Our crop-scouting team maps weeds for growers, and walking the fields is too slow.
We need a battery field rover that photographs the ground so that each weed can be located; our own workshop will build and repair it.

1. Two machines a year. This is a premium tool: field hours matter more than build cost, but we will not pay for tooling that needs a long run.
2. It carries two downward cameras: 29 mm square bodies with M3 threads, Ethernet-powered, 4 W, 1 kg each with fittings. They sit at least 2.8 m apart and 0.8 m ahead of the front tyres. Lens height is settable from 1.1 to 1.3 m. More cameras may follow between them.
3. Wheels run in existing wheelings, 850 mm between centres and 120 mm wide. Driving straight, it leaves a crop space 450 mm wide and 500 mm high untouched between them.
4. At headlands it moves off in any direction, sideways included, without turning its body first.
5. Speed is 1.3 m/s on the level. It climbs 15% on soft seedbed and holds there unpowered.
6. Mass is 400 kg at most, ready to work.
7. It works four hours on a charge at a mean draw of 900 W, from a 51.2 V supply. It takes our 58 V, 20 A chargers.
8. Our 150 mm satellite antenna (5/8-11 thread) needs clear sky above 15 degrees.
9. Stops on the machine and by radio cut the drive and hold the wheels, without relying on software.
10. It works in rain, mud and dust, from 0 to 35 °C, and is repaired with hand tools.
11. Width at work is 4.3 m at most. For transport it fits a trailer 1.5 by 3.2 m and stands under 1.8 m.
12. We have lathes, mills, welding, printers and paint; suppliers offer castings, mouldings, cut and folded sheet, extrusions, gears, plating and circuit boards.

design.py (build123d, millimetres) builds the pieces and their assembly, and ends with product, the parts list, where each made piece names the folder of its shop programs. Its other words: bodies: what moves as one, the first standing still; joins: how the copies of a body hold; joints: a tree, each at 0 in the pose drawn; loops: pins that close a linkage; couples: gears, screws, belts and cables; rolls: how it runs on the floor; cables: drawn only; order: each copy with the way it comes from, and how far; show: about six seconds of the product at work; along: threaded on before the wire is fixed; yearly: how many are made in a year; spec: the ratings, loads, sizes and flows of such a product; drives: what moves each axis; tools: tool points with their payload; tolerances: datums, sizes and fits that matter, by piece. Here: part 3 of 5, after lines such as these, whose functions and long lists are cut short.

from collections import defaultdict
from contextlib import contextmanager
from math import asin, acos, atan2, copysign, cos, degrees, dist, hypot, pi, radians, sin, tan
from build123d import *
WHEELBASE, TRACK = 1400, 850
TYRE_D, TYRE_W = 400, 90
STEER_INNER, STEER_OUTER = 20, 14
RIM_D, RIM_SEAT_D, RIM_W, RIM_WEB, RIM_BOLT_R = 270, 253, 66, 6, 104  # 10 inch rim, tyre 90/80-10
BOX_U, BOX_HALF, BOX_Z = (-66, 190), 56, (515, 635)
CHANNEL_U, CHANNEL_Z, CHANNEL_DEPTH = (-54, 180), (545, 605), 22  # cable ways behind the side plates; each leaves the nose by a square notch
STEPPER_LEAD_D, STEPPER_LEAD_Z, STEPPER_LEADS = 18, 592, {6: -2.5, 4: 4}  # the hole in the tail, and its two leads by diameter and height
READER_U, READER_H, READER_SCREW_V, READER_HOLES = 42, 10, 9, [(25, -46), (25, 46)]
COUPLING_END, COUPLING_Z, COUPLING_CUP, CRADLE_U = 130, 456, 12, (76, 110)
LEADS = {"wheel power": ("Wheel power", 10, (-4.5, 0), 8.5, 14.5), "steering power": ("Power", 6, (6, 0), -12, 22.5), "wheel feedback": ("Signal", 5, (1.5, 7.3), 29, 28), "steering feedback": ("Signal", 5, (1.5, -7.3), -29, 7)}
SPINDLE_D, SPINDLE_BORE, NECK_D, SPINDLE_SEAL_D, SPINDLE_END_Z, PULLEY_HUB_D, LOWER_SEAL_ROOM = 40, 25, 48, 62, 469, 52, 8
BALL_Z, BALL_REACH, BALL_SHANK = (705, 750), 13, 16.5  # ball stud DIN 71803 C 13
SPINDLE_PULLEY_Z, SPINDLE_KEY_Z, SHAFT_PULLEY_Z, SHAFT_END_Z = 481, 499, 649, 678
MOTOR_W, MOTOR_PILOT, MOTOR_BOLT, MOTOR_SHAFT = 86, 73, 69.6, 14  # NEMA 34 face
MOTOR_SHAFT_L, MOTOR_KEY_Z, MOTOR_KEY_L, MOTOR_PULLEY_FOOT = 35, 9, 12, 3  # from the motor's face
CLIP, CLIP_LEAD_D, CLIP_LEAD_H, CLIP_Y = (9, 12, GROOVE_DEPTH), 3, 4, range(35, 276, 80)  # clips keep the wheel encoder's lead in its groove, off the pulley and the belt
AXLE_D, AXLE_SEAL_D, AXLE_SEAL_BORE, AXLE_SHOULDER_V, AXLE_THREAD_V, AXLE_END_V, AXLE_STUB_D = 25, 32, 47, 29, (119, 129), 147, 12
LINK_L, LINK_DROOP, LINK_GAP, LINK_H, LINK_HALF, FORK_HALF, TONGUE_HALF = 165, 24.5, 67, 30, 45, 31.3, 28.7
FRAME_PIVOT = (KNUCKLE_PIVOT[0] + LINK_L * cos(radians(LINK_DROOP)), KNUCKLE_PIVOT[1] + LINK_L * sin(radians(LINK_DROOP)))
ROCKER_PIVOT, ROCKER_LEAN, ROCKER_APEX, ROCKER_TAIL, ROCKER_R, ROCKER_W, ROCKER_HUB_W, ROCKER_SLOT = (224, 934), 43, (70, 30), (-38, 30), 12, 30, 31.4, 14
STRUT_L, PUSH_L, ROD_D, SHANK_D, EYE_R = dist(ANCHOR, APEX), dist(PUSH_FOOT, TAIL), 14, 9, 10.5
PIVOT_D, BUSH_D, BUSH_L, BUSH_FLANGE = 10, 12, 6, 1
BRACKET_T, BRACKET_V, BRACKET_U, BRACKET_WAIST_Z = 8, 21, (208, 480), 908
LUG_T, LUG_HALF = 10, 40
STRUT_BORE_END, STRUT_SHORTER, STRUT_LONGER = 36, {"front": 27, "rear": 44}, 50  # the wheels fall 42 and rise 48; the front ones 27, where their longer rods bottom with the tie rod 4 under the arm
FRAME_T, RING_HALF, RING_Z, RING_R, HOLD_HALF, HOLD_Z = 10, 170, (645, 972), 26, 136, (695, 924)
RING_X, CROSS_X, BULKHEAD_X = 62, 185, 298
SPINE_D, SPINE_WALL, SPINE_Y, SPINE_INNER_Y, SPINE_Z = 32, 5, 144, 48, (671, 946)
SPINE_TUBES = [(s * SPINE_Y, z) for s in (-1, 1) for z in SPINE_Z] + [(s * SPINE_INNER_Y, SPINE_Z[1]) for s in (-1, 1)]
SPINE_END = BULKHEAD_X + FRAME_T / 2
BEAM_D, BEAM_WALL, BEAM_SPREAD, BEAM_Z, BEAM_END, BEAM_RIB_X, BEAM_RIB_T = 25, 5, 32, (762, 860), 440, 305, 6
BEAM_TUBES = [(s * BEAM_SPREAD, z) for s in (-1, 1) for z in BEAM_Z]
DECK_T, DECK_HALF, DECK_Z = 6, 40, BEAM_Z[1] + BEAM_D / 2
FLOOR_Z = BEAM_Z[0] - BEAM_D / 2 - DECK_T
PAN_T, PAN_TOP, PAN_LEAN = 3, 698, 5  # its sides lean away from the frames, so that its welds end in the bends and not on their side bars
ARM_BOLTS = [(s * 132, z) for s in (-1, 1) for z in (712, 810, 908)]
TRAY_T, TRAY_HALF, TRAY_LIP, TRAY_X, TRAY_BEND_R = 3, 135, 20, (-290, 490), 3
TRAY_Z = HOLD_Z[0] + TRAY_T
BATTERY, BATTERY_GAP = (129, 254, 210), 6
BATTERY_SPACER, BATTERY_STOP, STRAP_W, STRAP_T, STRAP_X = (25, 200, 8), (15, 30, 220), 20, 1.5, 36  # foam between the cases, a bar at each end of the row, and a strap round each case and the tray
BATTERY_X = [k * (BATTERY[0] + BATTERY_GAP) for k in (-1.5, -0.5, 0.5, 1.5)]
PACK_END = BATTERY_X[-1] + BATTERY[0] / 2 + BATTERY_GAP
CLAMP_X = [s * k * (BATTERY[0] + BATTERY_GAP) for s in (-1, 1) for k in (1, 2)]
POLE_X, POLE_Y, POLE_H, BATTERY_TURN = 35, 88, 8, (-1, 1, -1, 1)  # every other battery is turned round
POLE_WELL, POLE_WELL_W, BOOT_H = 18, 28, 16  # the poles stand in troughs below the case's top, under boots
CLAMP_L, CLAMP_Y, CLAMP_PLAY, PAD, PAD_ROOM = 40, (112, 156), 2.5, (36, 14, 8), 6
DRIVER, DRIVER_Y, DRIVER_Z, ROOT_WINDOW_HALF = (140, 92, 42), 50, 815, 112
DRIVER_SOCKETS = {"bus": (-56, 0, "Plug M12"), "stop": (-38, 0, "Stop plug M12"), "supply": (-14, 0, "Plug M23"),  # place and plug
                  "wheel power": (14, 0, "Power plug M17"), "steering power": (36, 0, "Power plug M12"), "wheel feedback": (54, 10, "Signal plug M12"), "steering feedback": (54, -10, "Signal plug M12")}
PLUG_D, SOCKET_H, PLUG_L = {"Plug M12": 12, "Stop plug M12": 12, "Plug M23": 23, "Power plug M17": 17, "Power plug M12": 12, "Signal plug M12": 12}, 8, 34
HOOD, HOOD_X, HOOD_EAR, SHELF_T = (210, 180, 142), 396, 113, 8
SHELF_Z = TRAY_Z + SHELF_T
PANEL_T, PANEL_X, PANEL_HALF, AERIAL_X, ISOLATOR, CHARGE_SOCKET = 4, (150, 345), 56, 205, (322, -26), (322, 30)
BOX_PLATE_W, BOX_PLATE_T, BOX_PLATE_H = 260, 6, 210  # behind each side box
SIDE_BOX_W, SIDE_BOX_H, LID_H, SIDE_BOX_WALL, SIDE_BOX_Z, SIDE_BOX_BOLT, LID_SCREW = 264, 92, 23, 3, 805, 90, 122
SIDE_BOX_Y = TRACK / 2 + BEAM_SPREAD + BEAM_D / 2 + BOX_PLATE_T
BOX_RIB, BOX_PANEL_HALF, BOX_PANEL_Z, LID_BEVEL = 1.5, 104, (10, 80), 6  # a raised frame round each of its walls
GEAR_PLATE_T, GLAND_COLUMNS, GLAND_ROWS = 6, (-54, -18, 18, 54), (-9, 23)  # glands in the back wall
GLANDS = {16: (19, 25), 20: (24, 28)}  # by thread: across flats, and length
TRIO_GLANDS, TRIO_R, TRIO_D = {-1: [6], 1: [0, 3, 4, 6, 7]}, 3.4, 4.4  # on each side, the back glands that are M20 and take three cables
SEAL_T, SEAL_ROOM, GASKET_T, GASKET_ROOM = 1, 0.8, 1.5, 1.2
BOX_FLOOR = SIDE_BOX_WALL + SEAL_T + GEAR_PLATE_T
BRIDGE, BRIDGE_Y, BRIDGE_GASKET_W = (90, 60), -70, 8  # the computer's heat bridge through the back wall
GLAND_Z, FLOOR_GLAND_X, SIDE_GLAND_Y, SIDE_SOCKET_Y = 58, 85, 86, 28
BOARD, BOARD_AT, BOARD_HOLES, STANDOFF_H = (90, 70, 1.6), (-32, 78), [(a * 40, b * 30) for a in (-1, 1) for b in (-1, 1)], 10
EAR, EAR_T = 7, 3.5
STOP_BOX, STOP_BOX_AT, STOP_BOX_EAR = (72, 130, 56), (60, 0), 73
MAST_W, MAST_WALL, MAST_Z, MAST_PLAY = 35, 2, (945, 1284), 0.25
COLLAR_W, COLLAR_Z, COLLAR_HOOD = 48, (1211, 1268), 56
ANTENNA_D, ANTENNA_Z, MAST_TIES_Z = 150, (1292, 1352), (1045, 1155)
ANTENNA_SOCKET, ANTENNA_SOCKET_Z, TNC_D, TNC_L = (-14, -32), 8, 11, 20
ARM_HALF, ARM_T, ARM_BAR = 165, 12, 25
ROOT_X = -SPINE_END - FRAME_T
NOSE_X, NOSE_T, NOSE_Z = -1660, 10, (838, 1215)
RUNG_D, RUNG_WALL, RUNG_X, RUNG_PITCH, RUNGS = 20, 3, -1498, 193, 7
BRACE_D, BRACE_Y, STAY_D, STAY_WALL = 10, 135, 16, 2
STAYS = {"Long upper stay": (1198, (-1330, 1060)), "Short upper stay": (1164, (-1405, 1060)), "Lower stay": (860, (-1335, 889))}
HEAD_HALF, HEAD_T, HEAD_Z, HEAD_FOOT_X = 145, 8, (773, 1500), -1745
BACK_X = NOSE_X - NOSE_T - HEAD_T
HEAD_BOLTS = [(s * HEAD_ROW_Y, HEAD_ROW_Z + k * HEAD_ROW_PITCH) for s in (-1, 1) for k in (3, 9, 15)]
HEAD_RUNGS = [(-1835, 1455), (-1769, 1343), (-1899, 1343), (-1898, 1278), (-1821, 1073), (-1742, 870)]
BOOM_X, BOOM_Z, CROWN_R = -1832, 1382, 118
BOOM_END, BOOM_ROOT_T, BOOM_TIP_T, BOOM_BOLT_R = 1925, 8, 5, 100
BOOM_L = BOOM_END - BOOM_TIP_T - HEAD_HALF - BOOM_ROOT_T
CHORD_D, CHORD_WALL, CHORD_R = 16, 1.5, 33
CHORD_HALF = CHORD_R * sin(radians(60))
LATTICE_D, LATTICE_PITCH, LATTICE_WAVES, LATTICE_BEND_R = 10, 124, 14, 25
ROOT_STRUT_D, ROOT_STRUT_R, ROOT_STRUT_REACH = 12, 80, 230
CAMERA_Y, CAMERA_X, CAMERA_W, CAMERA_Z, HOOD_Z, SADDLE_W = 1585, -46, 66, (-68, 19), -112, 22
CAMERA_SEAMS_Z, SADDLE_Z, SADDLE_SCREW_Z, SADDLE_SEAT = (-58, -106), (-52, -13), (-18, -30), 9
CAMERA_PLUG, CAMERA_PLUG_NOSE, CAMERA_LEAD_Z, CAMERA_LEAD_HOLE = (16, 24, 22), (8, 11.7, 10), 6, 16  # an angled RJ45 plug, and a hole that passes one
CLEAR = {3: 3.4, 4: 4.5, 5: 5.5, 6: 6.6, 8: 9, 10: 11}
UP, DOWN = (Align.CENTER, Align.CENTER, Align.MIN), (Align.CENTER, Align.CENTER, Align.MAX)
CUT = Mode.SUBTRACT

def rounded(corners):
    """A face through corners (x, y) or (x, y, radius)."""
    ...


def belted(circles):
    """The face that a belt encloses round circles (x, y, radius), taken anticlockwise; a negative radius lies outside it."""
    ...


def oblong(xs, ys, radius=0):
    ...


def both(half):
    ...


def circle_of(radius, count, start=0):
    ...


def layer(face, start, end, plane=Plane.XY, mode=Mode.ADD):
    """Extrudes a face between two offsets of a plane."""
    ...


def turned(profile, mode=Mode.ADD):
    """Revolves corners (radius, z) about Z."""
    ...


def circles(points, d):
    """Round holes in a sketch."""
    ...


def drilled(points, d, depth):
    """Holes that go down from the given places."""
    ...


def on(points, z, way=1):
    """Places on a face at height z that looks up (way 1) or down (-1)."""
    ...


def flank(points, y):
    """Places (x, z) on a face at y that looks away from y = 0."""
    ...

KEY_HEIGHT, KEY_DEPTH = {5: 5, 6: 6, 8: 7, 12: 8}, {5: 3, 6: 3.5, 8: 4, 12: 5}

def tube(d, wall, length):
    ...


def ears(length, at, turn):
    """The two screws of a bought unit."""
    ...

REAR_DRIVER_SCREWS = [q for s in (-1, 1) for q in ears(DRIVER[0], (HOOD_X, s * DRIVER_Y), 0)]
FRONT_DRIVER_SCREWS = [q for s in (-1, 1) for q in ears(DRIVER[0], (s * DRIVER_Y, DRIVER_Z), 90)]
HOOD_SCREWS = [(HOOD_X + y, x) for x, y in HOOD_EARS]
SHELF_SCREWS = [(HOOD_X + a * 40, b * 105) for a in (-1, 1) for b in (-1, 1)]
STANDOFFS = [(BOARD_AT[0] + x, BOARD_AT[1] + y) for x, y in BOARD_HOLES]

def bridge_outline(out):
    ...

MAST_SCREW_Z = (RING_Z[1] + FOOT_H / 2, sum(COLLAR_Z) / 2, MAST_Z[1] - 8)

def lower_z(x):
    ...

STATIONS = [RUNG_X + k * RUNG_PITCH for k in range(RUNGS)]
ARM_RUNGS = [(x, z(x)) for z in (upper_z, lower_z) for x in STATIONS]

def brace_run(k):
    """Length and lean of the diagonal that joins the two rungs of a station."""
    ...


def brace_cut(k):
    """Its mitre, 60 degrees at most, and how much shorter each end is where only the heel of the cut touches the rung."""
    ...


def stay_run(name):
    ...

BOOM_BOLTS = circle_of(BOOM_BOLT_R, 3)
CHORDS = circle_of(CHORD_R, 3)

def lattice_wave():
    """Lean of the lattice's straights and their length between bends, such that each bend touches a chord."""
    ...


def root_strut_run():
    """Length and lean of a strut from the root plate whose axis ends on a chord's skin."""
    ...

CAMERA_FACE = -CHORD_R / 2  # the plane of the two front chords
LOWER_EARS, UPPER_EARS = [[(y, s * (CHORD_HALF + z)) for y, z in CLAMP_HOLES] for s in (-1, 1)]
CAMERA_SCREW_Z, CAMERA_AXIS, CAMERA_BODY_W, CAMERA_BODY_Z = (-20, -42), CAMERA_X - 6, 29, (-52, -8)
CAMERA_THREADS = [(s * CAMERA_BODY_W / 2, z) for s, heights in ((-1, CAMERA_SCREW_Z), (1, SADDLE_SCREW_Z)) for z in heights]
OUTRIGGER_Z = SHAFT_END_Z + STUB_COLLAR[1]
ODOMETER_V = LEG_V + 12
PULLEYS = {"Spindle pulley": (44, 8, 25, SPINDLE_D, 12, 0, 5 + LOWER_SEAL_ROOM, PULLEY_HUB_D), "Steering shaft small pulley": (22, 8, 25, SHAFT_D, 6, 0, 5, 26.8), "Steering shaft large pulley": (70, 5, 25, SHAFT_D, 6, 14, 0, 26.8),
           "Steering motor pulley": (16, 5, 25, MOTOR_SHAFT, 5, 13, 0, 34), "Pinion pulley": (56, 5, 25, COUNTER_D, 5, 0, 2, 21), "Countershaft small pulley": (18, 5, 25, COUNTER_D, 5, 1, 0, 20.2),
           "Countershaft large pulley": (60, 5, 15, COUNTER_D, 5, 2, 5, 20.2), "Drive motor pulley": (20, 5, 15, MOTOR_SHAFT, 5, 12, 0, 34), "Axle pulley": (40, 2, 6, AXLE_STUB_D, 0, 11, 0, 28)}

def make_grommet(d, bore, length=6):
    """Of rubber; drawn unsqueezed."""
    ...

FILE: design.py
def make_spindle_grommet():
    """Slit to each hole, it goes round the four leads after they are threaded, and keeps the rain out of the spindle."""
    with BuildPart() as p:
        add(make_grommet(SPINDLE_BORE, 0, 8))
        for _, d, place, *_ in LEADS.values():
            drilled(on([place], 2), d, 10)
    return p.part


def make_tail_grommet():
    """Slit to both holes, it goes round the stepper's two leads."""
    with BuildPart() as p:
        add(make_grommet(STEPPER_LEAD_D, 0, 8))
        for d, height in STEPPER_LEADS.items():
            drilled(on([(height, 0)], 2), d, 10)
    return p.part

def make_nose_grommet(bore):
    """Split, it goes round its lead and is slid into the notch, where the side plate squeezes it; drawn unsqueezed."""
    length, half = CHANNEL_U[0] - BOX_U[0], CHANNEL_DEPTH / 2
    with BuildPart() as p:
        layer(oblong(both(half + 0.6), both(half + 0.6)), 0, length)
        for z in (-2, length):
            layer(oblong(both(half + 3), both(half)), z, z + 2)
        drilled(on([(0, 0)], length + 2), bore, length + 4)
    return p.part


def make_encoder_ring():
    return tube(60, (60 - NECK_D) / 2 - 0.03, 8)


def make_encoder_head():
    with BuildPart() as p:
        layer(oblong((31 - READER_U, 9), both(14), 2), 0, READER_H)
        drilled(on([(0, -READER_SCREW_V), (0, READER_SCREW_V)], READER_H), CLEAR[3], READER_H)
    return p.part


def make_odometer():
    with BuildPart() as p:
        layer(belted([(0, -26, 6), (0, 26, 6)]), 0, EAR_T)
        Cylinder(19, 30, align=UP)
        drilled(on([(0, 0)], 30), 6.1, 24)
        drilled(on([(0, 0)], 20), 20.2, 10.2)
        drilled(on([(0, -26), (0, 26)], EAR_T), CLEAR[4], EAR_T)
    return p.part


ODOMETER_PULLEY_V = AXLE_THREAD_V[1]


def make_odometer_shaft():
    with BuildPart() as p:
        turned([(0, 7), (3, 7), (3, 9.9), (10, 9.9), (10, 19.9), (3, 19.9), (3, 34), (AXLE_STUB_D / 2, 34), (AXLE_STUB_D / 2, AXLE_END_V - ODOMETER_V), (0, AXLE_END_V - ODOMETER_V)])
    return p.part


def make_tyre():
    """90/80-10 road tyre; Z is its axle."""
    r, w, seat, bead = TYRE_D / 2, TYRE_W / 2, RIM_SEAT_D / 2, RIM_W / 2 - 3
    outer = [(seat, bead), (RIM_D / 2 + 1, bead), (seat + 26, w, 14), (r - 22, w, 20), (r - 7, w - 12, 14), (r, 12, 60)]
    inner = [(seat, bead - 7), (RIM_D / 2 + 3, bead - 7), (seat + 29, w - 6, 10), (r - 24, w - 6, 14), (r - 10, 14, 20)]
    flip = lambda side: [(q[0], -q[1], *q[2:]) for q in side[::-1]]
    with BuildPart() as p:
        turned(outer + flip(outer) + flip(inner)[::-1] + inner[::-1])
        for z in (-16, 0, 16):
            turned([(r - 4.5, z - 1.5), (r + 1, z - 1.5), (r + 1, z + 1.5), (r - 4.5, z + 1.5)], CUT)
        for s in (-1, 1):  # shoulder notches
            with PolarLocations(0, 40, start_angle=4.5 * (s > 0)):
                with Locations(Location((r - 5, 0, s * 33), (0, -s * 28, 0))):
                    Box(11, 4, 26, mode=CUT)
    return p.part


def make_rim():
    """A split 10 inch scooter rim: two pressings, back to back."""
    seat, w, well = RIM_SEAT_D / 2, RIM_W / 2, 117
    half = [(well - 2, RIM_WEB / 2), (well - 2, 11), (seat - 2.5, 17), (seat - 2.5, w, 3), (RIM_D / 2, w), (RIM_D / 2, w - 3), (seat, w - 3), (seat, 15), (well, 9)]
    with BuildPart() as p:
        turned(half + [(x, -z, *r) for x, z, *r in half[::-1]])
        with BuildSketch():
            Circle(well - 1)
            add(belted([c for gap, lug in zip(circle_of(76, 8, 22.5), circle_of(RIM_BOLT_R + 6, 8, 45)) for c in ((*gap, 28), (*lug, -16))]), mode=CUT)
            circles(circle_of(RIM_BOLT_R, 4), CLEAR[8])
        extrude(amount=RIM_WEB / 2, both=True)
        with PolarLocations(RIM_BOLT_R + 2, 4, start_angle=45):  # the bolts that join its halves
            Cylinder(5.5, RIM_WEB + 8)
        with Locations(Rot(Z=22.5) * Plane((well - 1, 0, -7), z_dir=(-1, 0, -0.5)).location):  # the tube's valve
            Cylinder(3, 20, align=UP)
    return p.part


def rod_eye(x, width):
    """A rod end with its spacers, about Z."""
    with Locations((x, 0)):
        Cylinder(EYE_R, 10)
        Cylinder(7.5, width)


def rod(d, start, end, mode=Mode.ADD):
    with Locations(Plane.YZ.offset(start)):
        Cylinder(d / 2, end - start, align=UP, mode=mode)


def jam_nut(start):
    layer(rounded(circle_of((ROD_D / 2 + 0.2) / cos(radians(30)), 6)), start, start + 5, Plane.YZ)


def make_push_rod():
    with BuildPart() as p:
        rod_eye(0, 2 * FORK_HALF - 0.2)
        rod_eye(PUSH_L, ROCKER_SLOT - 0.2)
        rod(SHANK_D, 8, PUSH_L - 8)
        rod(ROD_D, 34, PUSH_L - 34)
        jam_nut(29)
        jam_nut(PUSH_L - 34)
        drilled(on([(0, 0), (PUSH_L, 0)], 40), PIVOT_D + 0.05, 80)
    return p.part


STRUT_SLEEVE_END = STRUT_L - 58


def make_strut_sleeve():
    with BuildPart() as p:
        rod_eye(0, 2 * BRACKET_V - BRACKET_T - 0.6)
        rod(SHANK_D, 8, 30)
        rod(ROD_D, 30, STRUT_SLEEVE_END)
        jam_nut(25)
        jam_nut(STRUT_SLEEVE_END - 5)
        rod(SHANK_D + 0.1, STRUT_BORE_END, STRUT_SLEEVE_END, CUT)
        drilled(on([(0, 0)], 40), PIVOT_D + 0.05, 80)
    return p.part


def make_strut_rod(end):
    with BuildPart() as p:
        rod_eye(STRUT_L, ROCKER_SLOT - 0.2)
        rod(SHANK_D, STRUT_BORE_END + STRUT_SHORTER[end], STRUT_L - 8)
        drilled(on([(STRUT_L, 0)], 40), PIVOT_D + 0.05, 80)
    return p.part


def make_ball_stud():
    """DIN 71803, ball 13, M8."""
    with BuildPart() as p:
        turned([(0, -BALL_SHANK), (4, -BALL_SHANK), (4, 0), (6.5, 0), (6.5, 2), (3.2, 3), (3.2, BALL_REACH - 4), (0, BALL_REACH - 4)])
        with Locations((0, 0, BALL_REACH)):
            Sphere(6.5)
    return p.part


def make_ball_socket():
    """About the ball, open toward -Z; its shank runs along X."""
    with BuildPart() as p:
        Sphere(10.5)
        rod(15, 5, 45)
        rod(8, 45, 85)
        Sphere(6.55, mode=CUT)
        turned([(0, 0), (4, 0), (9.5, -11), (0, -11)], CUT)
    return p.part


def make_tie_rod():
    with BuildPart() as p:
        rod(12, 45, TRACK - 50)
        jam_nut(TRACK - 55)
        rod(8, 45, 85, CUT)
        rod(8.1, TRACK - 95, TRACK - 50, CUT)
    return p.part


def make_battery():
    with BuildPart() as p:
        layer(oblong(both(BATTERY[0] / 2), both(BATTERY[1] / 2), 5), 0, BATTERY[2])
        with Locations(*[(0, y, BATTERY[2]) for _, y in POLES]):
            Box(BATTERY[0], POLE_WELL_W, POLE_WELL, align=DOWN, mode=CUT)
        with Locations(*on(POLES, POLE_TOP - POLE_H)):
            Cylinder(9, POLE_H, align=UP)
        drilled(on(POLES, POLE_TOP), 8, 15)
    return p.part


POLES, POLE_TOP = [(POLE_X, y) for y in both(POLE_Y)], BATTERY[2] - POLE_WELL + POLE_H  # their height includes the cable lug


def make_terminal_fuse():
    with BuildPart() as p:
        layer(oblong((-10, 45), both(10), 2), 0, 3)
        layer(oblong((21, 45), both(10), 2), 0, 23)
        drilled(on([(0, 0)], 3), CLEAR[8], 3)
    return p.part


def make_pole_boot():
    """Pushed over a pole and its screw; the cable leaves through its snout, along X."""
    with BuildPart() as p:
        turned([(0, 0), (11.5, 0), (11.5, BOOT_H, 4), (0, BOOT_H)])
        layer(oblong((0, 24), both(6)), 0, 11)
        drilled(on([(0, 0)], 0, -1), 17.4, BOOT_H - 2)
        layer(oblong((0, 24), both(4.2)), 0, 9.2, mode=CUT)
    return p.part


def make_fuse_boot():
    """Pushed down round the fuse's holder, it covers tab, screw and pole; from the foot of the pole."""
    with BuildPart() as p:
        layer(oblong((-12, 47), both(12), 4), 0, POLE_WELL)
        layer(oblong((-9.9, 44.9), both(9.9), 2), 0, POLE_WELL - 2, mode=CUT)
        layer(oblong((21.1, 44.9), both(9.9), 2), 0, POLE_WELL, mode=CUT)
    return p.part


def make_battery_strap():
    """Round a battery and the tray, with its ratchet on the robot's right."""
    def loop(t):
        side = [(TRAY_HALF + t, HOLD_Z[0] - t, TRAY_BEND_R + TRAY_T + t), (TRAY_HALF + t, HOLD_Z[0] + TRAY_LIP), (BATTERY[1] / 2 + t, TRAY_Z + BATTERY[2] + t, t)]
        return rounded(side + [(-y, *rest) for y, *rest in side[::-1]])
    with BuildPart() as p:
        layer(loop(STRAP_T), *both(STRAP_W / 2), Plane.YZ)
        layer(oblong((BATTERY[1] / 2, TRAY_HALF + 14), (780, 850), 5), *both(STRAP_W / 2 + 2), Plane.YZ)
        layer(loop(0), *both(STRAP_W), Plane.YZ, CUT)
    return p.part


def make_unit(length, width, height, fins=0):
    """A cased electric unit with two ears along X."""
    with BuildPart() as p:
        layer(oblong(both(length / 2 + 2 * EAR), both(EAR + 2), 3), 0, EAR_T)
        layer(oblong(both(length / 2), both(width / 2), 3), 0, height)
        if fins:
            with Locations((0, 0, height)), GridLocations(1, width / (fins + 1), 1, fins):
                Box(length, width / (fins + 1) - 3, 20, mode=CUT)
        drilled(on(ears(length, (0, 0), 0), EAR_T), CLEAR[4], EAR_T)
    return p.part


def make_motor_driver():
    with BuildPart() as p:
        add(make_unit(*DRIVER, fins=9))
        layer(oblong(both(DRIVER[0] / 2), both(20)), 0, DRIVER[2])
        for x, y, plug in DRIVER_SOCKETS.values():
            with Locations((x, y, DRIVER[2])):
                Cylinder(PLUG_D[plug] / 2, SOCKET_H, align=UP)
    return p.part


def make_plug(d):
    """A keyed round plug; its nut screws onto a socket of thread d."""
    r = d / 2
    with BuildPart() as p:
        turned([(r, 0), (r + 1.5, 0), (r + 1.5, 13), (r + 0.5, 14), (r + 0.5, PLUG_L - 8), (r - 2, PLUG_L), (0, PLUG_L), (0, SOCKET_H), (r, SOCKET_H)])
    return p.part


def make_cable_tie():
    """Round the mast and the two leads on its left face."""
    h = MAST_W / 2
    loop = lambda t: belted([(3 - h, h - 3, 3 + t), (3 - h, 3 - h, 3 + t), (-5, -h - 2.5, 2.5 + t), (10, -h - 2.5, 2.5 + t), (h - 3, 3 - h, 3 + t), (h - 3, h - 3, 3 + t)])
    with BuildPart() as p:
        layer(loop(1.2), -2, 2)
        layer(loop(0), -2, 2, mode=CUT)
    return p.part


def make_cable_clip():
    """From its adhesive foot; the lead lies along Y and is pushed in between the jaws."""
    _, length, height = CLIP
    with BuildPart() as p:
        Box(*CLIP, align=UP)
        drilled(flank([(0, CLIP_LEAD_H)], length / 2), CLIP_LEAD_D, length)
        layer(oblong(both(0.4 * CLIP_LEAD_D), both(length)), CLIP_LEAD_H, height, mode=CUT)
    return p.part


def make_link_tie():
    """Round an upper link and the four leads under it; X is v."""
    corners = [(TONGUE_HALF, LINK_H / 2, 0), (-TONGUE_HALF, LINK_H / 2, 0), (-TONGUE_HALF, -LINK_H / 2, 0)]
    leads = [(v, -(LINK_H + d) / 2, d / 2) for _, d, _, _, v in (LEADS["wheel power"], LEADS["wheel feedback"])]
    loop = lambda t: belted([(x, y, r + t) for x, y, r in corners + leads])
    with BuildPart() as p:
        layer(loop(1.2), -2, 2)
        layer(loop(0), -2, 2, mode=CUT)
    return p.part


LID_SCREWS = [(a * LID_SCREW, b * LID_SCREW) for a in (-1, 1) for b in (-1, 1)]
BACK_GLANDS = [Plane((x, y, 0), x_dir=(1, 0, 0), z_dir=(0, 0, -1)) for y in GLAND_ROWS for x in GLAND_COLUMNS]
TRIO = circle_of(TRIO_R, 3, 90)
SIDE_GLAND, SIDE_SOCKET = (Plane((SIDE_BOX_W / 2, y, GLAND_Z), x_dir=(0, 1, 0), z_dir=(1, 0, 0)) for y in (SIDE_GLAND_Y, SIDE_SOCKET_Y))
OUTER_GLANDS = [Plane((FLOOR_GLAND_X, -SIDE_BOX_W / 2, GLAND_Z), x_dir=(1, 0, 0), z_dir=(0, -1, 0)), SIDE_GLAND]


def box_outline(inset):
    return oblong(both(SIDE_BOX_W / 2 - inset), both(SIDE_BOX_W / 2 - inset), 10 - inset)


def back_glands(side, d):
    return [g for k, g in enumerate(BACK_GLANDS) if (k in TRIO_GLANDS[side]) == (d == 20)]


def make_side_box(side):
    with BuildPart() as p:
        layer(box_outline(-BOX_RIB), 0, SIDE_BOX_H)
        for plane in (Plane.XZ, Plane.YZ):
            for s in (-1, 1):
                layer(oblong(both(BOX_PANEL_HALF), BOX_PANEL_Z, 3), s * SIDE_BOX_W / 2, s * SIDE_BOX_W, plane, CUT)
        layer(box_outline(SIDE_BOX_WALL), SIDE_BOX_WALL, SIDE_BOX_H, mode=CUT)
        with Locations(*LID_SCREWS):
            Cylinder(9.9, SIDE_BOX_H, align=UP)
        drilled(on(LID_SCREWS, SIDE_BOX_H), 8, 16)
        drilled(on([(a * SIDE_BOX_BOLT, b * SIDE_BOX_BOLT) for a in (-1, 1) for b in (-1, 1)], SIDE_BOX_WALL), CLEAR[6], SIDE_BOX_WALL)
        for d in GLANDS:
            drilled([g.location for g in back_glands(side, d)], d + 0.2, SIDE_BOX_WALL)
        if side < 0:
            drilled([g.location for g in OUTER_GLANDS], 16.2, SIDE_BOX_WALL)
            drilled([SIDE_SOCKET.location], 6.5, SIDE_BOX_WALL)
            layer(bridge_outline(0.5), 0, SIDE_BOX_WALL, mode=CUT)
    return p.part


def make_bridge_gasket():
    """Drawn unsqueezed."""
    with BuildPart() as p:
        layer(bridge_outline(0.5 + BRIDGE_GASKET_W), 0, GASKET_T)
        layer(bridge_outline(0.5), 0, GASKET_T, mode=CUT)
    return p.part


def make_box_lid(stop_box=False):
    """From its outer face, Z into the box."""
    with BuildPart() as p:
        layer(box_outline(-BOX_RIB), 0, LID_H)
        chamfer(p.faces().sort_by(Axis.Z)[0].edges(), LID_BEVEL)
        layer(box_outline(SIDE_BOX_WALL + 2), SIDE_BOX_WALL, LID_BEVEL, mode=CUT)
        layer(box_outline(SIDE_BOX_WALL), LID_BEVEL, LID_H, mode=CUT)
        with Locations(*LID_SCREWS):
            Cylinder(11.4, LID_H, align=UP)
        drilled(on(LID_SCREWS, 0, -1), 15, 7)
        drilled(on(LID_SCREWS, 0, -1), 8.5, LID_H)
        if stop_box:
            drilled(on([(STOP_BOX_AT[0], s * STOP_BOX_EAR) for s in (-1, 1)], 0, -1), CLEAR[4], SIDE_BOX_WALL)
            drilled(on([STOP_BOX_AT], 0, -1), 10, SIDE_BOX_WALL)
    return p.part


def make_lid_screw():
    with BuildPart() as p:
        turned([(0, -28), (4, -28), (4, 0), (7, 0), (7, 6), (0, 6)])
        layer(oblong(both(5), both(0.8)), 4, 6, mode=CUT)
    return p.part


def make_gland(d):
    """With its sealing insert; that of an M20 has three holes."""
    (across, length), r = GLANDS[d], d / 2
    with BuildPart() as p:
        with BuildSketch():
            RegularPolygon(across / 2, 6, major_radius=False)
        extrude(amount=3.5)
        turned([(0, -8), (r, -8), (r, 0), (r - 0.4, 0), (r - 0.4, 5.5), (r + 2.6, 5.5), (r + 2.6, length - 5), (r - 0.4, length), (0, length)])
        if d == 20:
            drilled(on([(0, 0)], -8, -1), d - 6, length - 2)
            drilled(on(TRIO, length), TRIO_D, 10)
        else:
            drilled(on([(0, 0)], length), d - 6, length + 8)
    return p.part


def make_coupling(d, length):
    """Plug and socket, mated; the leads end in a cup at either end."""
    with BuildPart() as p:
        Cylinder(d / 2, length, align=UP)
        drilled(on([(0, 0)], length) + on([(0, 0)], 0, -1), d - 4, COUPLING_CUP)
    return p.part


def make_aerial_socket():
    with BuildPart() as p:
        with BuildSketch():
            RegularPolygon(5.5, 6, major_radius=False)
        extrude(amount=3)
        turned([(0, -8), (6.35 / 2, -8), (6.35 / 2, 3), (4.5, 3), (4.5, 14), (0, 14)])
    return p.part


def make_stop_box():
    with BuildPart() as p:
        layer(oblong(both(9), both(STOP_BOX_EAR + EAR), 3), 0, EAR_T)
        layer(oblong(both(STOP_BOX[0] / 2), both(STOP_BOX[1] / 2), 6), 0, STOP_BOX[2])
        drilled(on([(0, s * STOP_BOX_EAR) for s in (-1, 1)], EAR_T), CLEAR[4], EAR_T)
    return p.part


def make_stop_gasket():
    """Drawn unsqueezed; it closes round both screws and the lead's hole."""
    with BuildPart() as p:
        layer(oblong(both(9), both(STOP_BOX_EAR + EAR), 3), 0, GASKET_T)
        layer(oblong(both(STOP_BOX[0] / 2), both(STOP_BOX[1] / 2), 6), 0, GASKET_T)
        drilled(on([(0, s * STOP_BOX_EAR) for s in (-1, 1)], GASKET_T), 4, GASKET_T)
        drilled(on([(0, 0)], GASKET_T), 10, GASKET_T)
    return p.part


def make_stop_button():
    with BuildPart() as p:
        turned([(0, 0), (14, 0), (14, 14), (20, 14), (20, 24, 5), (0, 27)])
    return p.part


def make_standoff():
    with BuildPart() as p:
        with BuildSketch():
            RegularPolygon(2.75, 6, major_radius=False)
        extrude(amount=STANDOFF_H)
        Cylinder(1.5, 4.5, align=DOWN)
        drilled(on([(0, 0)], STANDOFF_H), 3, 7)
    return p.part


def make_panel_fitting(neck, body_d, body_l, top):
    """An aerial, switch or socket in the switch panel, without its nut; top: corners (radius, z) above the panel."""
    with BuildPart() as p:
        turned([(0, -PANEL_T - body_l), (neck / 2, -PANEL_T - body_l), (neck / 2, 0), (body_d / 2, 0), *top, (0, top[-1][1])])
    return p.part


def make_panel_nut(neck):
    with BuildPart() as p:
        with BuildSketch():
            RegularPolygon(neck / 2 + 2.5, 6, major_radius=False)
            Circle(neck / 2, mode=CUT)
        extrude(amount=4)
    return p.part


def make_antenna():
    r, h = ANTENNA_D / 2, ANTENNA_Z[1] - ANTENNA_Z[0]
    with BuildPart() as p:
        turned([(0, 18), (15.875 / 2, 18), (15.875 / 2, 0), (20, 0), (22, 12), (40, 16), (r - 14, h - 28), (r, h - 26), (r, h - 20, 3), (r - 30, h - 3, 70), (0, h)])
        with Locations(*on([ANTENNA_SOCKET], ANTENNA_SOCKET_Z)):
            Cylinder(10, 14, align=UP)
            Cylinder(TNC_D / 2, SOCKET_H, align=DOWN)
    return p.part


def make_antenna_lead_plug():
    """TNC."""
    with BuildPart() as p:
        turned([(TNC_D / 2, 0), (7.5, 0), (7.5, 12), (5, TNC_L), (0, TNC_L), (0, SOCKET_H), (TNC_D / 2, SOCKET_H)])
    return p.part


def make_antenna_stud():
    with BuildPart() as p:
        turned([(0, -14), (4, -14), (4, 0), (15.875 / 2, 0), (15.875 / 2, 15), (0, 15)])
    return p.part


def make_inertial_unit():
    with BuildPart() as p:
        Box(11, 22, 20, align=(Align.MIN, Align.CENTER, Align.MAX))
    return p.part


def make_camera():
    """29 mm machine-vision camera with a C-mount lens."""
    with BuildPart() as p:
        layer(oblong(both(CAMERA_BODY_W / 2), both(CAMERA_BODY_W / 2), 2), *CAMERA_BODY_Z)
        turned([(0, CAMERA_BODY_Z[0]), (14, CAMERA_BODY_Z[0]), (14, -66), (16.5, -66), (16.5, -104), (14, -104), (14, -101), (0, -100)])
        drilled([Plane((x, 0, z), z_dir=(x, 0, 0)).location for x, z in CAMERA_THREADS], 3, 8)
        layer(oblong(both(CAMERA_PLUG_NOSE[0] / 2 + 0.1), both(CAMERA_PLUG_NOSE[1] / 2 + 0.1)), CAMERA_BODY_Z[1] - CAMERA_PLUG_NOSE[2] - 0.5, CAMERA_BODY_Z[1], mode=CUT)  # RJ45 socket
    return p.part


def make_camera_plug():
    """From the camera's back; the housing's roof keeps it in."""
    with BuildPart() as p:
        layer(oblong(both(CAMERA_PLUG[0] / 2), both(CAMERA_PLUG[1] / 2), 3), 0, CAMERA_PLUG[2])
        Box(*CAMERA_PLUG_NOSE, align=DOWN)
    return p.part


# ================================================================ Layout: where each copy lies, on which body, and in which step it is put
PLACES, BODIES, JOINS = defaultdict(list), defaultdict(list, chassis=[]), []
JOINTS, LOOPS, COUPLES, DRIVES, CABLES, TOOLS, WHEELS = [], [], [], [], [], [], []
ORDER = [[]]
SCREW_NAMES = {"ISO4762": "Cap screw", "ISO7380": "Button screw", "ISO10642": "Countersunk screw", "TAPPING": "Tapping screw"}
SCREWS = {}
X, Y, Z = (1, 0, 0), (0, 1, 0), (0, 0, 1)


def minus(v):
    return tuple(-c for c in v)


def at(x=0, y=0, z=0, way=Z, across=None):
    """A place whose Z points along way, and whose X lies along across."""
    return Plane((x, y, z), x_dir=across or (X if abs(way[0]) < 0.9 else Y), z_dir=way)


def upright(u=0, v=0, z=0, turn=0):
    """A place for a plate that stands along the robot, turned about its own Z."""
    return at(u, v, z, minus(Y), (cos(radians(turn)), 0, sin(radians(turn))))


class Site:
    """A frame in which pieces are laid out. With hand -1 the layout is mirrored in its Y, and each piece is turned over about its own plane of symmetry."""

    def __init__(self, frame=Location(), hand=1, body="chassis"):
        self.frame, self.hand, self.body = frame, hand, body

    def point(self, q):
        return (self.frame * Pos(q[0], self.hand * q[1], q[2])).position

    def spot(self, *q):
        return [round(c, 4) for c in self.point(q)]

    def way(self, v):
        return [round(c, 6) for c in self.point(v) - self.point((0, 0, 0))]

    def copy(self, name, place, body=None, flip="y"):
        x, z = (Vector(v.X, self.hand * v.Y, v.Z) * (self.hand if flip == axis else 1) for v, axis in ((place.x_dir, "x"), (place.z_dir, "z")))
        PLACES[name].append(self.frame * Plane((place.origin.X, self.hand * place.origin.Y, place.origin.Z), x_dir=x, z_dir=z).location)
        BODIES[body or self.body].append(f"{name}-{len(PLACES[name])}")
        return BODIES[body or self.body][-1]

    def step(self, copies, way=None, travel=60):
        """way: the direction they come from, or a list of moves from their place outward."""
        ORDER[-1].append({"put": copies, **({"path": [self.way(move) for move in way]} if isinstance(way, list) else {"from": self.way(way), "travel": travel} if way else {})})

    def put(self, name, place, way=None, travel=60, body=None, flip="y", **joins):
        """One copy in a step of its own; joins: weld=[...], press=[...]."""
        copy = self.copy(name, place, body, flip)
        self.step([copy], way, travel)
        JOINS.extend([copy, other, kind] for kind, others in joins.items() for other in others)
        return copy

    def several(self, name, places, way, travel=60, body=None, flip="y", **joins):
        copies = [self.copy(name, place, body, flip) for place in places]
        self.step(copies, way, travel)
        JOINS.extend([copy, other, kind] for copy in copies for kind, others in joins.items() for other in others)
        return copies

    def screws(self, kind, d, length, points, way, body=None, path=None):
        size = f"{'' if kind == 'TAPPING' else 'M'}{d}x{length}"
        name = f"{SCREW_NAMES[kind]} {size}" + ("" if kind == "TAPPING" or d < 4 else ", nylon patch")
        SCREWS[name] = (kind, d, length, f"{kind} {size}")
        return self.several(name, [at(*q, way) for q in points], path or way, length + 2, body)

    def nuts(self, points, way, body=None):
        return self.several("Lock nut M8", [at(*q, way) for q in points], way, 16, body)

    def bearing(self, size, place, way, housing, shaft_body, housing_body=None):
        outer, inner = self.copy(f"Bearing {size} outer", place, housing_body), self.copy(f"Bearing {size} inner", place, shaft_body)
        self.step([outer, inner], way, 60 if size == "6004" else 45)
        JOINS.extend([[outer, housing, "press"]] if housing else [])  # without a housing the outer ring floats
        return inner

    def key(self, shaft, shaft_d, width, length, x, y, z, body, across=X):
        out = shaft_d / 2 - KEY_DEPTH[width]
        return self.put(f"Key {width}x{length}", at(x + out * across[0], y + out * across[1], z, Z, across), across, 12, body, press=[shaft])  # tight in a P9 seat; drawn at its nominal width

    def belt(self, name, x, y, z, across):
        copy = self.copy(name, at(x, y, z, Z, across))
        ORDER[-1].append({"put": [copy], "in_place": "wound"})  # an endless belt, looped on with its tensioner slack
        return copy

    def hinge(self, name, carrier, point, axis, moves=None, **more):
        JOINTS.append({"name": name, "type": "hinge", "on": carrier, "moves": moves or name, "at": self.spot(*point), "axis": self.way(axis), **more})

    @contextmanager
    def group(self, name, way, travel):
        ORDER.append([])
        yield
        steps = ORDER.pop()
        ORDER[-1].append({"group": name, "steps": steps})
        self.step(["@" + name], way, travel)


def lift(points, z):
    return [(x, y, z) for x, y in points]


def beside(points, y):
    return [(x, y, z) for x, z in points]


# Corners: which end (-1 front), which side (-1 left), steering angle and the angle of the wheel in gear teeth
CORNERS = {"front left": (-1, -1, STEER_INNER, 7), "front right": (-1, 1, STEER_OUTER, 2), "rear left": (1, -1, -STEER_INNER, 0), "rear right": (1, 1, -STEER_OUTER, -3)}
WORLD, LUGS = Site(), {}


def corner_site(tag, turn=0, body="chassis"):
    end, side = CORNERS[tag][:2]
    return Site(Location((end * WHEELBASE / 2, side * TRACK / 2, 0), (0, 0, turn + 180 * (end > 0))), end * side, body)


def battery_stop(end):
    return at(end * (PACK_END + BATTERY_STOP[0] / 2), -BATTERY_STOP[2] / 2, TRAY_Z + BATTERY_STOP[1] / 2, Y)


def lay_chassis():
    w, across = WORLD, lambda x, y=0: at(x, y, 0, X, Y)
    frames = [w.put("Ring frame", across(-RING_X))]
    tubes = [w.put("Clamp tube" if (abs(y), z) == (SPINE_Y, SPINE_Z[1]) else "Spine tube", at(-SPINE_END, y, z, X, Z), X, 400, weld=frames) for y, z in SPINE_TUBES]
    frames += [w.put("Ring frame", across(RING_X), X, 300, weld=tubes)]
    crosses = [w.put("Cross frame", across(s * CROSS_X), (s, 0, 0), 200, weld=tubes) for s in (-1, 1)]
    bulkhead, tail = w.put("Bulkhead", across(-BULKHEAD_X), minus(X), weld=tubes), w.put("Ring frame", across(BULKHEAD_X), X, weld=tubes)
    beams = {s: [w.put("Beam tube", at(FRAME_T - BEAM_END, s * TRACK / 2 + y, z, X, (0, -y, 0)), X, 700, weld=crosses) for y, z in BEAM_TUBES] for s in (-1, 1)}
    for tag, (end, side, *_) in CORNERS.items():
        c, beam = corner_site(tag), beams[side]
        w.put("Beam rib", across(end * BEAM_RIB_X, side * TRACK / 2), (end, 0, 0), 150, weld=beam)
        plate = w.put("Beam end", across(end * (BEAM_END - FRAME_T / 2), side * TRACK / 2), (end, 0, 0), weld=beam)
        LUGS[tag] = c.several("Pivot lug", [upright(FRAME_PIVOT[0], s * (LUG_HALF - LUG_T / 2), FRAME_PIVOT[1]) for s in (-1, 1)], minus(X), flip="z", weld=[plate])
        w.put("Beam floor", at(0, side * TRACK / 2, FLOOR_Z + DECK_T / 2, Z, (end, 0, 0)), minus(Z), weld=[plate, crosses[end > 0], *beam[::2]])
        deck = c.put("Rocker deck", at(z=DECK_Z + DECK_T / 2), Z, weld=[plate, crosses[end > 0], *beam[1::2]])
        c.several("Rocker bracket", [upright(v=s * BRACKET_V) for s in (-1, 1)], Z, flip="z", weld=[deck])
    for s in (-1, 1):
        decks = [w.put("Wing deck", at(0, 0, z + DECK_T / 2, Z, (s, 0, 0)), way, 120, weld=[*frames, *crosses, *beams[s][k::2]]) for k, (z, way) in enumerate(((FLOOR_Z, minus(Z)), (DECK_Z, Z)))]
        w.put("Box plate", upright(0, s * (SIDE_BOX_Y - BOX_PLATE_T / 2), SIDE_BOX_Z), (0, s, 0), weld=decks)
    with w.group("battery tray", X, 620):
        tray = w.put("Battery tray", at(z=HOLD_Z[0]), weld=[*frames, *crosses, tail])
        w.put("Battery stop", battery_stop(-1), Z, weld=[tray])
    w.put("Belly pan", at(z=RING_Z[0] - PAN_T), minus(Z), 70, weld=[bulkhead, *frames, *crosses, tail])
    w.put("Switch panel", at(z=RING_Z[1] + PANEL_T / 2), Z, weld=[crosses[1], tail])
    for (y, z), spine in zip(SPINE_TUBES, tubes):
        w.put("Tube plug", at(SPINE_END, y, z, X), X, 20, press=[spine])


def driver_site(end, side):
    return Site((at(HOOD_X, side * DRIVER_Y, SHELF_Z) if end > 0 else at(ROOT_X, side * DRIVER_Y, DRIVER_Z, minus(X), Z)).location)


def lay_plugs(end, path):
    for x, y, plug in DRIVER_SOCKETS.values():
        WORLD.several(plug, [Plane(driver_site(end, s).frame * Pos(x, y, DRIVER[2])) for s in (-1, 1)], path)


POLES_X = [x + turn * POLE_X for x, turn in zip(BATTERY_X, BATTERY_TURN)]

def lay_supply():
    w, top = WORLD, TRAY_Z + BATTERY[2]
    for name, (x, y), nut in (("Radio aerial", (AERIAL_X, 0), "Aerial nut"), ("Isolator", ISOLATOR, "Panel nut"), ("Charge socket", CHARGE_SOCKET, "Panel nut")):
        w.put(name, at(x, y, RING_Z[1] + PANEL_T), Z, 45)
        w.put(nut, at(x, y, RING_Z[1], minus(Z)), [(0, 0, -90), (400, 0, 0)])
    spacer, low, batteries = lambda x, z: at(x, 0, z, minus(X), Z), TRAY_Z + BATTERY_STOP[1] / 2, []
    for k, (x, turn) in enumerate(zip(BATTERY_X, BATTERY_TURN)):
        with w.group(f"battery {k + 1}", X, 700):
            batteries += [w.put("Battery", at(x, 0, TRAY_Z, Z, (turn, 0, 0)))]
            w.several("Battery spacer", [spacer(x - BATTERY[0] / 2, z) for z in ((low, top - 50) if k else (low,))], minus(X), 20, glue=batteries[-1:])
    straps = [w.copy("Battery strap", at(x - turn * STRAP_X)) for x, turn in zip(BATTERY_X, BATTERY_TURN)]
    ORDER[-1].append({"put": straps, "in_place": "tied"})
    JOINS.extend([strap, other, "tie"] for strap, battery in zip(straps, batteries) for other in (battery, "Battery tray-1"))
    for s in (-1, 1):
        for k, x in enumerate(CLAMP_X):
            with w.group(f"battery clamp {k + 1} {'left' if s < 0 else 'right'}", (0, s, 0), 70):
                clamp = w.put("Battery clamp", at(x, s * SPINE_Y, top, Z, (s, 0, 0)))
                w.put("Battery pad", at(x, s * (CLAMP_Y[0] + PAD[1] / 2), top + PAD_ROOM, minus(Z)), minus(Z), 20, glue=[clamp])
    w.screws("TAPPING", 4.8, 45, [(x, s * SPINE_Y, SPINE_Z[1] + SPINE_D / 2) for x in CLAMP_X for s in (-1, 1)], Z)
    *poles, plus = [(x, y, TRAY_Z + POLE_TOP) for x in POLES_X for y in both(POLE_Y)]
    fuse = w.put("Terminal fuse", at(*plus), Z)
    w.screws("ISO7380", 8, 12, poles, Z)
    w.screws("ISO7380", 8, 16, [(*plus[:2], plus[2] + 3)], Z)
    for k, ((x, y, z), way) in enumerate(zip(poles, (1, 1, -1, 1, 1, -1, -1))):  # each snout looks along its cable
        w.put("Pole boot", at(x, y, z - POLE_H, Z, (way, 0, 0)), Z, 20, press=[batteries[k // 2]])
    w.put("Fuse boot", at(*plus[:2], plus[2] - POLE_H), Z, 20, press=[fuse])
    with w.group("rear drivers", X, 220):
        shelf = w.put("Driver shelf", at(z=TRAY_Z))
        stop = w.put("Battery stop", battery_stop(1), minus(X), weld=[shelf])
        w.put("Battery spacer", spacer(PACK_END, low), minus(X), 20, glue=[stop])
        w.several("Motor driver", [Plane(driver_site(1, s).frame) for s in (-1, 1)], Z)
        w.screws("ISO4762", 4, 10, lift(REAR_DRIVER_SCREWS, SHELF_Z + EAR_T), Z)
        lay_plugs(1, Z)
        w.put("Driver hood", at(HOOD_X, 0, SHELF_Z, Z, Y), Z, 90)
        w.screws("ISO4762", 4, 10, lift(HOOD_SCREWS, SHELF_Z + 4), Z)
    w.screws("ISO4762", 5, 10, lift(SHELF_SCREWS, HOLD_Z[0]), minus(Z))


def box_site(side):
    return Site(Plane((0, side * SIDE_BOX_Y, SIDE_BOX_Z), x_dir=(-side, 0, 0), z_dir=(0, side, 0)).location)


def lay_side_box(side, plate, units):
    b, face, lid, bolts = box_site(side), BOX_FLOOR, SIDE_BOX_H + LID_H, [(x, y) for x in both(SIDE_BOX_BOLT) for y in both(SIDE_BOX_BOLT)]
    inside = lambda place: Plane(place.origin - place.z_dir * SIDE_BOX_WALL, x_dir=place.x_dir, z_dir=-place.z_dir)
    fittings = [("Three-hole gland", "Large gland", back_glands(side, 20)), ("Cable gland", "Gland", back_glands(side, 16))]
    fittings += [*(("Cable gland", "Gland", [g]) for g in OUTER_GLANDS), ("Aerial socket", "Socket", [SIDE_SOCKET])] * (side < 0)
    with b.group(plate.replace("plate", "box"), Z, 60):
        b.put(plate.replace("plate", "box"), at())
        for name, kind, places in fittings:
            out = tuple(places[0].z_dir)
            b.several(f"{kind} seal", places, out, 12)
            b.several(name, [place.offset(SEAL_ROOM) for place in places], out, 12)
            b.several(f"{kind} nut", [inside(place) for place in places], minus(out), 12)
    b.several("Bonded seal", [at(x, y, SIDE_BOX_WALL) for x, y in bolts], Z, 100)
    if side < 0:
        b.put("Heat bridge", at(), Z, 100)
        b.put("Bridge gasket", at(z=SIDE_BOX_WALL), Z, 100)
    b.put(plate, at(z=face - GEAR_PLATE_T / 2), Z, 100)
    b.several("Bonded seal", [at(x, y, face) for x, y in bolts], Z, 100)
    b.screws("ISO7380", 6, 20, lift(bolts, face + SEAL_T), Z)
    for name, (length, _, _, (x, y), turn) in units.items():
        b.put(name, at(x, y, face, Z, Y if turn else X), Z, 100)
    b.screws("ISO4762", 4, 10, [(*q, face + EAR_T) for length, _, _, spot, turn in units.values() for q in ears(length, spot, turn)], Z)
    if side < 0:
        b.several("Standoff", [at(x, y, face) for x, y in STANDOFFS], Z, 90)
        b.put("Control board", at(*BOARD_AT, face + STANDOFF_H), Z, 90)
        b.screws("ISO4762", 3, 6, lift(STANDOFFS, face + STANDOFF_H + BOARD[2]), Z)
    if side < 0:
        b.put("Computer lid", at(0, 0, lid, minus(Z)), Z)
    else:
        foot, screws = lid + GASKET_ROOM, [(STOP_BOX_AT[0], y) for y in both(STOP_BOX_EAR)]
        with b.group("switchgear lid", Z, 60):
            b.put("Switchgear lid", at(0, 0, lid, minus(Z)))
            b.put("Stop box gasket", at(*STOP_BOX_AT, lid), Z)
            b.step([b.copy("Stop box", at(*STOP_BOX_AT, foot)), b.copy("Emergency stop button", at(STOP_BOX_AT[0], 25, foot + STOP_BOX[2]))], Z)
            b.screws("ISO4762", 4, 14, lift(screws, foot + EAR_T), Z)
            b.several("Lock nut M4", [at(x, y, lid - SIDE_BOX_WALL, minus(Z)) for x, y in screws], minus(Z), 30)
    b.several("Lid screw", [at(x, y, lid - 7) for x, y in LID_SCREWS], Z, 40)


def lay_mast():
    w = WORLD
    w.put("Mast foot", at(z=RING_Z[1]), Z)
    w.screws("ISO4762", 5, 20, [(s * RING_X, 0, RING_Z[1] + 9) for s in (-1, 1)], Z)
    mast = w.put("Mast", at(z=MAST_Z[0]), Z)
    with w.group("mast collar", Z, 90):
        collar = w.put("Mast collar", at(z=COLLAR_Z[0]))
        w.put("Inertial unit", at(COLLAR_W / 2, 0, COLLAR_Z[0] + 22), minus(Z), 30, glue=[collar])
    w.put("Antenna plug", at(z=MAST_Z[1]), Z)
    w.screws("TAPPING", 4.2, 13, [(0, COLLAR_W / 2, z) for z in MAST_SCREW_Z[:2]], Y)
    w.screws("TAPPING", 4.2, 9.5, [(0, MAST_W / 2, MAST_SCREW_Z[2])], Y)
    w.put("Antenna stud", at(z=ANTENNA_Z[0]), Z, 20)
    w.put("Antenna", at(z=ANTENNA_Z[0]), Z, 25)
    w.put("Antenna lead plug", at(*ANTENNA_SOCKET, ANTENNA_Z[0] + ANTENNA_SOCKET_Z, minus(Z)), minus(Z), 10)
    ties = [w.copy("Cable tie", at(z=z)) for z in MAST_TIES_Z]
    ORDER[-1].append({"put": ties, "in_place": "tied"})
    JOINS.extend([tie, mast, "tie"] for tie in ties)


def lay_arm():
    w, overhead = WORLD, [(-100, 0, 0), (0, 0, 450)]
    with w.group("arm", minus(X), 100):
        sides = [w.put("Arm side", upright(v=ARM_T / 2 - ARM_HALF))]
        rungs = w.several("Arm rung", [at(x, -ARM_HALF, z, Y) for x, z in ARM_RUNGS], Y, 30, weld=sides)
        sides += [w.put("Arm side", upright(v=ARM_HALF - ARM_T / 2), Y, 30, weld=rungs)]
        for k, x in enumerate(STATIONS[:-1]):
            s, lean, short = (-1) ** (k + 1), radians(brace_run(k)[1]), brace_cut(k)[1]
            w.put(f"Arm brace {'ABCDEF'[k]}", at(x, s * (short * cos(lean) - BRACE_Y), lower_z(x) + RUNG_D / 2 + short * sin(lean), (0, s * cos(lean), sin(lean)), (0, s * sin(lean), -cos(lean))), X, 40, weld=[rungs[k], rungs[RUNGS + k]])
        w.put("Arm root", at(ROOT_X + FRAME_T / 2, 0, 0, X, Y), X, weld=sides)
        nose = w.put("Arm nose", at(NOSE_X - NOSE_T / 2, 0, 0, X, Y), minus(X), weld=sides)
        for name, (z, _) in STAYS.items():
            slope = radians(stay_run(name)[1])
            for s, side in zip((-1, 1), sides):
                w.put(name, at(NOSE_X, s * (ARM_HALF - ARM_T - STAY_D / 2), z, (cos(slope), 0, sin(slope)), (-sin(slope), 0, cos(slope))), (0, -s, 0), 40, weld=[nose, side])
        w.several("Motor driver", [Plane(driver_site(-1, s).frame) for s in (-1, 1)], minus(X))
        w.screws("ISO4762", 4, 12, [(ROOT_X - EAR_T, y, z) for y, z in FRONT_DRIVER_SCREWS], minus(X), path=overhead)
    w.screws("ISO4762", 10, 20, [(ROOT_X, y, z) for y, z in ARM_BOLTS], minus(X), path=overhead)
    lay_plugs(-1, [(-40, 0, 0), (0, 0, 450)])
    with w.group("head", minus(X), 60):
        cheeks = [w.put("Head cheek", upright(v=HEAD_T / 2 - HEAD_HALF))]
        rungs = w.several("Head rung", [at(x, -HEAD_HALF, z, Y) for x, z in HEAD_RUNGS], Y, 30, weld=cheeks)
        cheeks += [w.put("Head cheek", upright(v=HEAD_HALF - HEAD_T / 2), Y, 30, weld=rungs)]
        w.put("Head back", at(BACK_X + HEAD_T / 2, 0, 0, X, Y), X, weld=cheeks)
    w.screws("ISO4762", 8, 30, [(NOSE_X, y, z) for y, z in HEAD_BOLTS], X)
    w.nuts([(BACK_X, y, z) for y, z in HEAD_BOLTS], minus(X))


def lay_boom(side):
    b = Site(at(BOOM_X, side * HEAD_HALF, BOOM_Z, (0, side, 0)).location)
    (lean, straight), (_, strut_lean) = lattice_wave(), root_strut_run()
    lattice_start = CAMERA_Y - HEAD_HALF - (LATTICE_WAVES - 2.75) * LATTICE_PITCH + LATTICE_BEND_R * sin(radians(lean))  # the camera is clamped between two crests
    with b.group(f"boom {'left' if side < 0 else 'right'}", Z, 60):
        root = b.put("Boom root", at(z=BOOM_ROOT_T / 2))
        chords = b.several("Boom chord", [at(x, y, BOOM_ROOT_T) for x, y in CHORDS], Z, weld=[root])
        for k, (x, y) in enumerate(circle_of(1, 3, 60)):
            off = straight * sin(radians(lean)) / 2
            b.put("Boom lattice", at(x * CHORD_R / 2 + y * off, y * CHORD_R / 2 - x * off, lattice_start, (x, y, 0), Z), (x, y, 0), 30, weld=[chords[k], chords[(k + 1) % 3]])
        b.put("Boom tip", at(z=BOOM_ROOT_T + BOOM_L + BOOM_TIP_T / 2), Z, weld=chords)
        for chord, (x, y) in zip(chords, circle_of(1, 3)):
            s, c = sin(radians(strut_lean)), cos(radians(strut_lean))
            b.put("Root strut", at(x * ROOT_STRUT_R, y * ROOT_STRUT_R, BOOM_ROOT_T, (-x * s, -y * s, c), (x * c, y * c, s)), (x, y, 0), 50, weld=[root, chord])
    b.screws("ISO4762", 8, 30, lift(BOOM_BOLTS, BOOM_ROOT_T), Z)
    b.nuts(lift(BOOM_BOLTS, -HEAD_T), minus(Z))
    c = Site(Pos(BOOM_X, side * CAMERA_Y, BOOM_Z))
    with c.group(f"camera {'left' if side < 0 else 'right'}", minus(X), 40):
        housing = c.put("Camera housing", at())
        with c.group(f"camera {'left' if side < 0 else 'right'} with its plug", minus(Z), 130):
            camera = c.put("Camera", at(CAMERA_AXIS))
            c.put("Camera plug", at(CAMERA_AXIS, 0, CAMERA_BODY_Z[1]), Z, 15)
        for name, s in (("Camera grommet", -side), ("Blind grommet 16", side)):
            c.put(name, at(CAMERA_AXIS, s * CAMERA_W / 2, CAMERA_LEAD_Z, (0, s, 0)), (0, s, 0), 10, press=[housing])
        c.put("Camera saddle", at(), X, 20)
        c.screws("ISO4762", 3, 16, [(CAMERA_AXIS + CAMERA_BODY_W / 2 + SADDLE_SEAT, 0, z) for z in SADDLE_SCREW_Z], X)
        c.screws("ISO4762", 3, 16, [(CAMERA_X - 30, 0, z) for z in CAMERA_SCREW_Z], minus(X))
    for s in (-1, 1):
        c.put("Camera clamp", at(CAMERA_FACE, 0, s * CHORD_HALF, (0, 0, s)), (0.8, 0, s * 0.6), 40)
    c.screws("ISO4762", 3, 16, [(CAMERA_FACE + 7, y, z) for y, z in LOWER_EARS], X)
    c.screws("TAPPING", 3.5, 16, [(CAMERA_FACE + 7, y, z) for y, z in UPPER_EARS], X)
    TOOLS.append({"on": camera, "at": c.spot(CAMERA_AXIS, 0, -100), "payload_kg": 1})


def lay_motor(site, kind, place, body):
    """A motor, the case behind it, its rotor and its pulley; the shaft points along the site's Z."""
    x, y, z = place
    end = "Drive motor brake" if kind == "Drive" else "Steering motor encoder"
    parts = [site.copy(f"{kind} motor", at(x, y, z)), site.copy(end, at(x, y, z)), site.copy(f"{kind} rotor", at(x, y, z), body)]
    site.step(parts)
    site.key(parts[2], MOTOR_SHAFT, 5, MOTOR_KEY_L, x, y, z + MOTOR_KEY_Z, body)
    *_, below, _, hub = PULLEYS[f"{kind} motor pulley"]
    with site.group(f"{body} pulley", Z, 40):
        pulley = site.put(f"{kind} motor pulley", at(x, y, z + MOTOR_PULLEY_FOOT), body=body)
        if kind == "Steering":
            stub = site.put("Pulley stub", at(x, y, SHAFT_END_Z), Z, 15, body, press=[pulley])
            JOINS.append([site.bearing("6002", at(x, y, OUTRIGGER_Z), Z, None, body), stub, "press"])
    site.put("Set screw M6x8, nylon patch", at(x + hub / 2, y, z + MOTOR_PULLEY_FOOT + below / 2, X), X, 12, body)
    return parts[0], parts[2], pulley
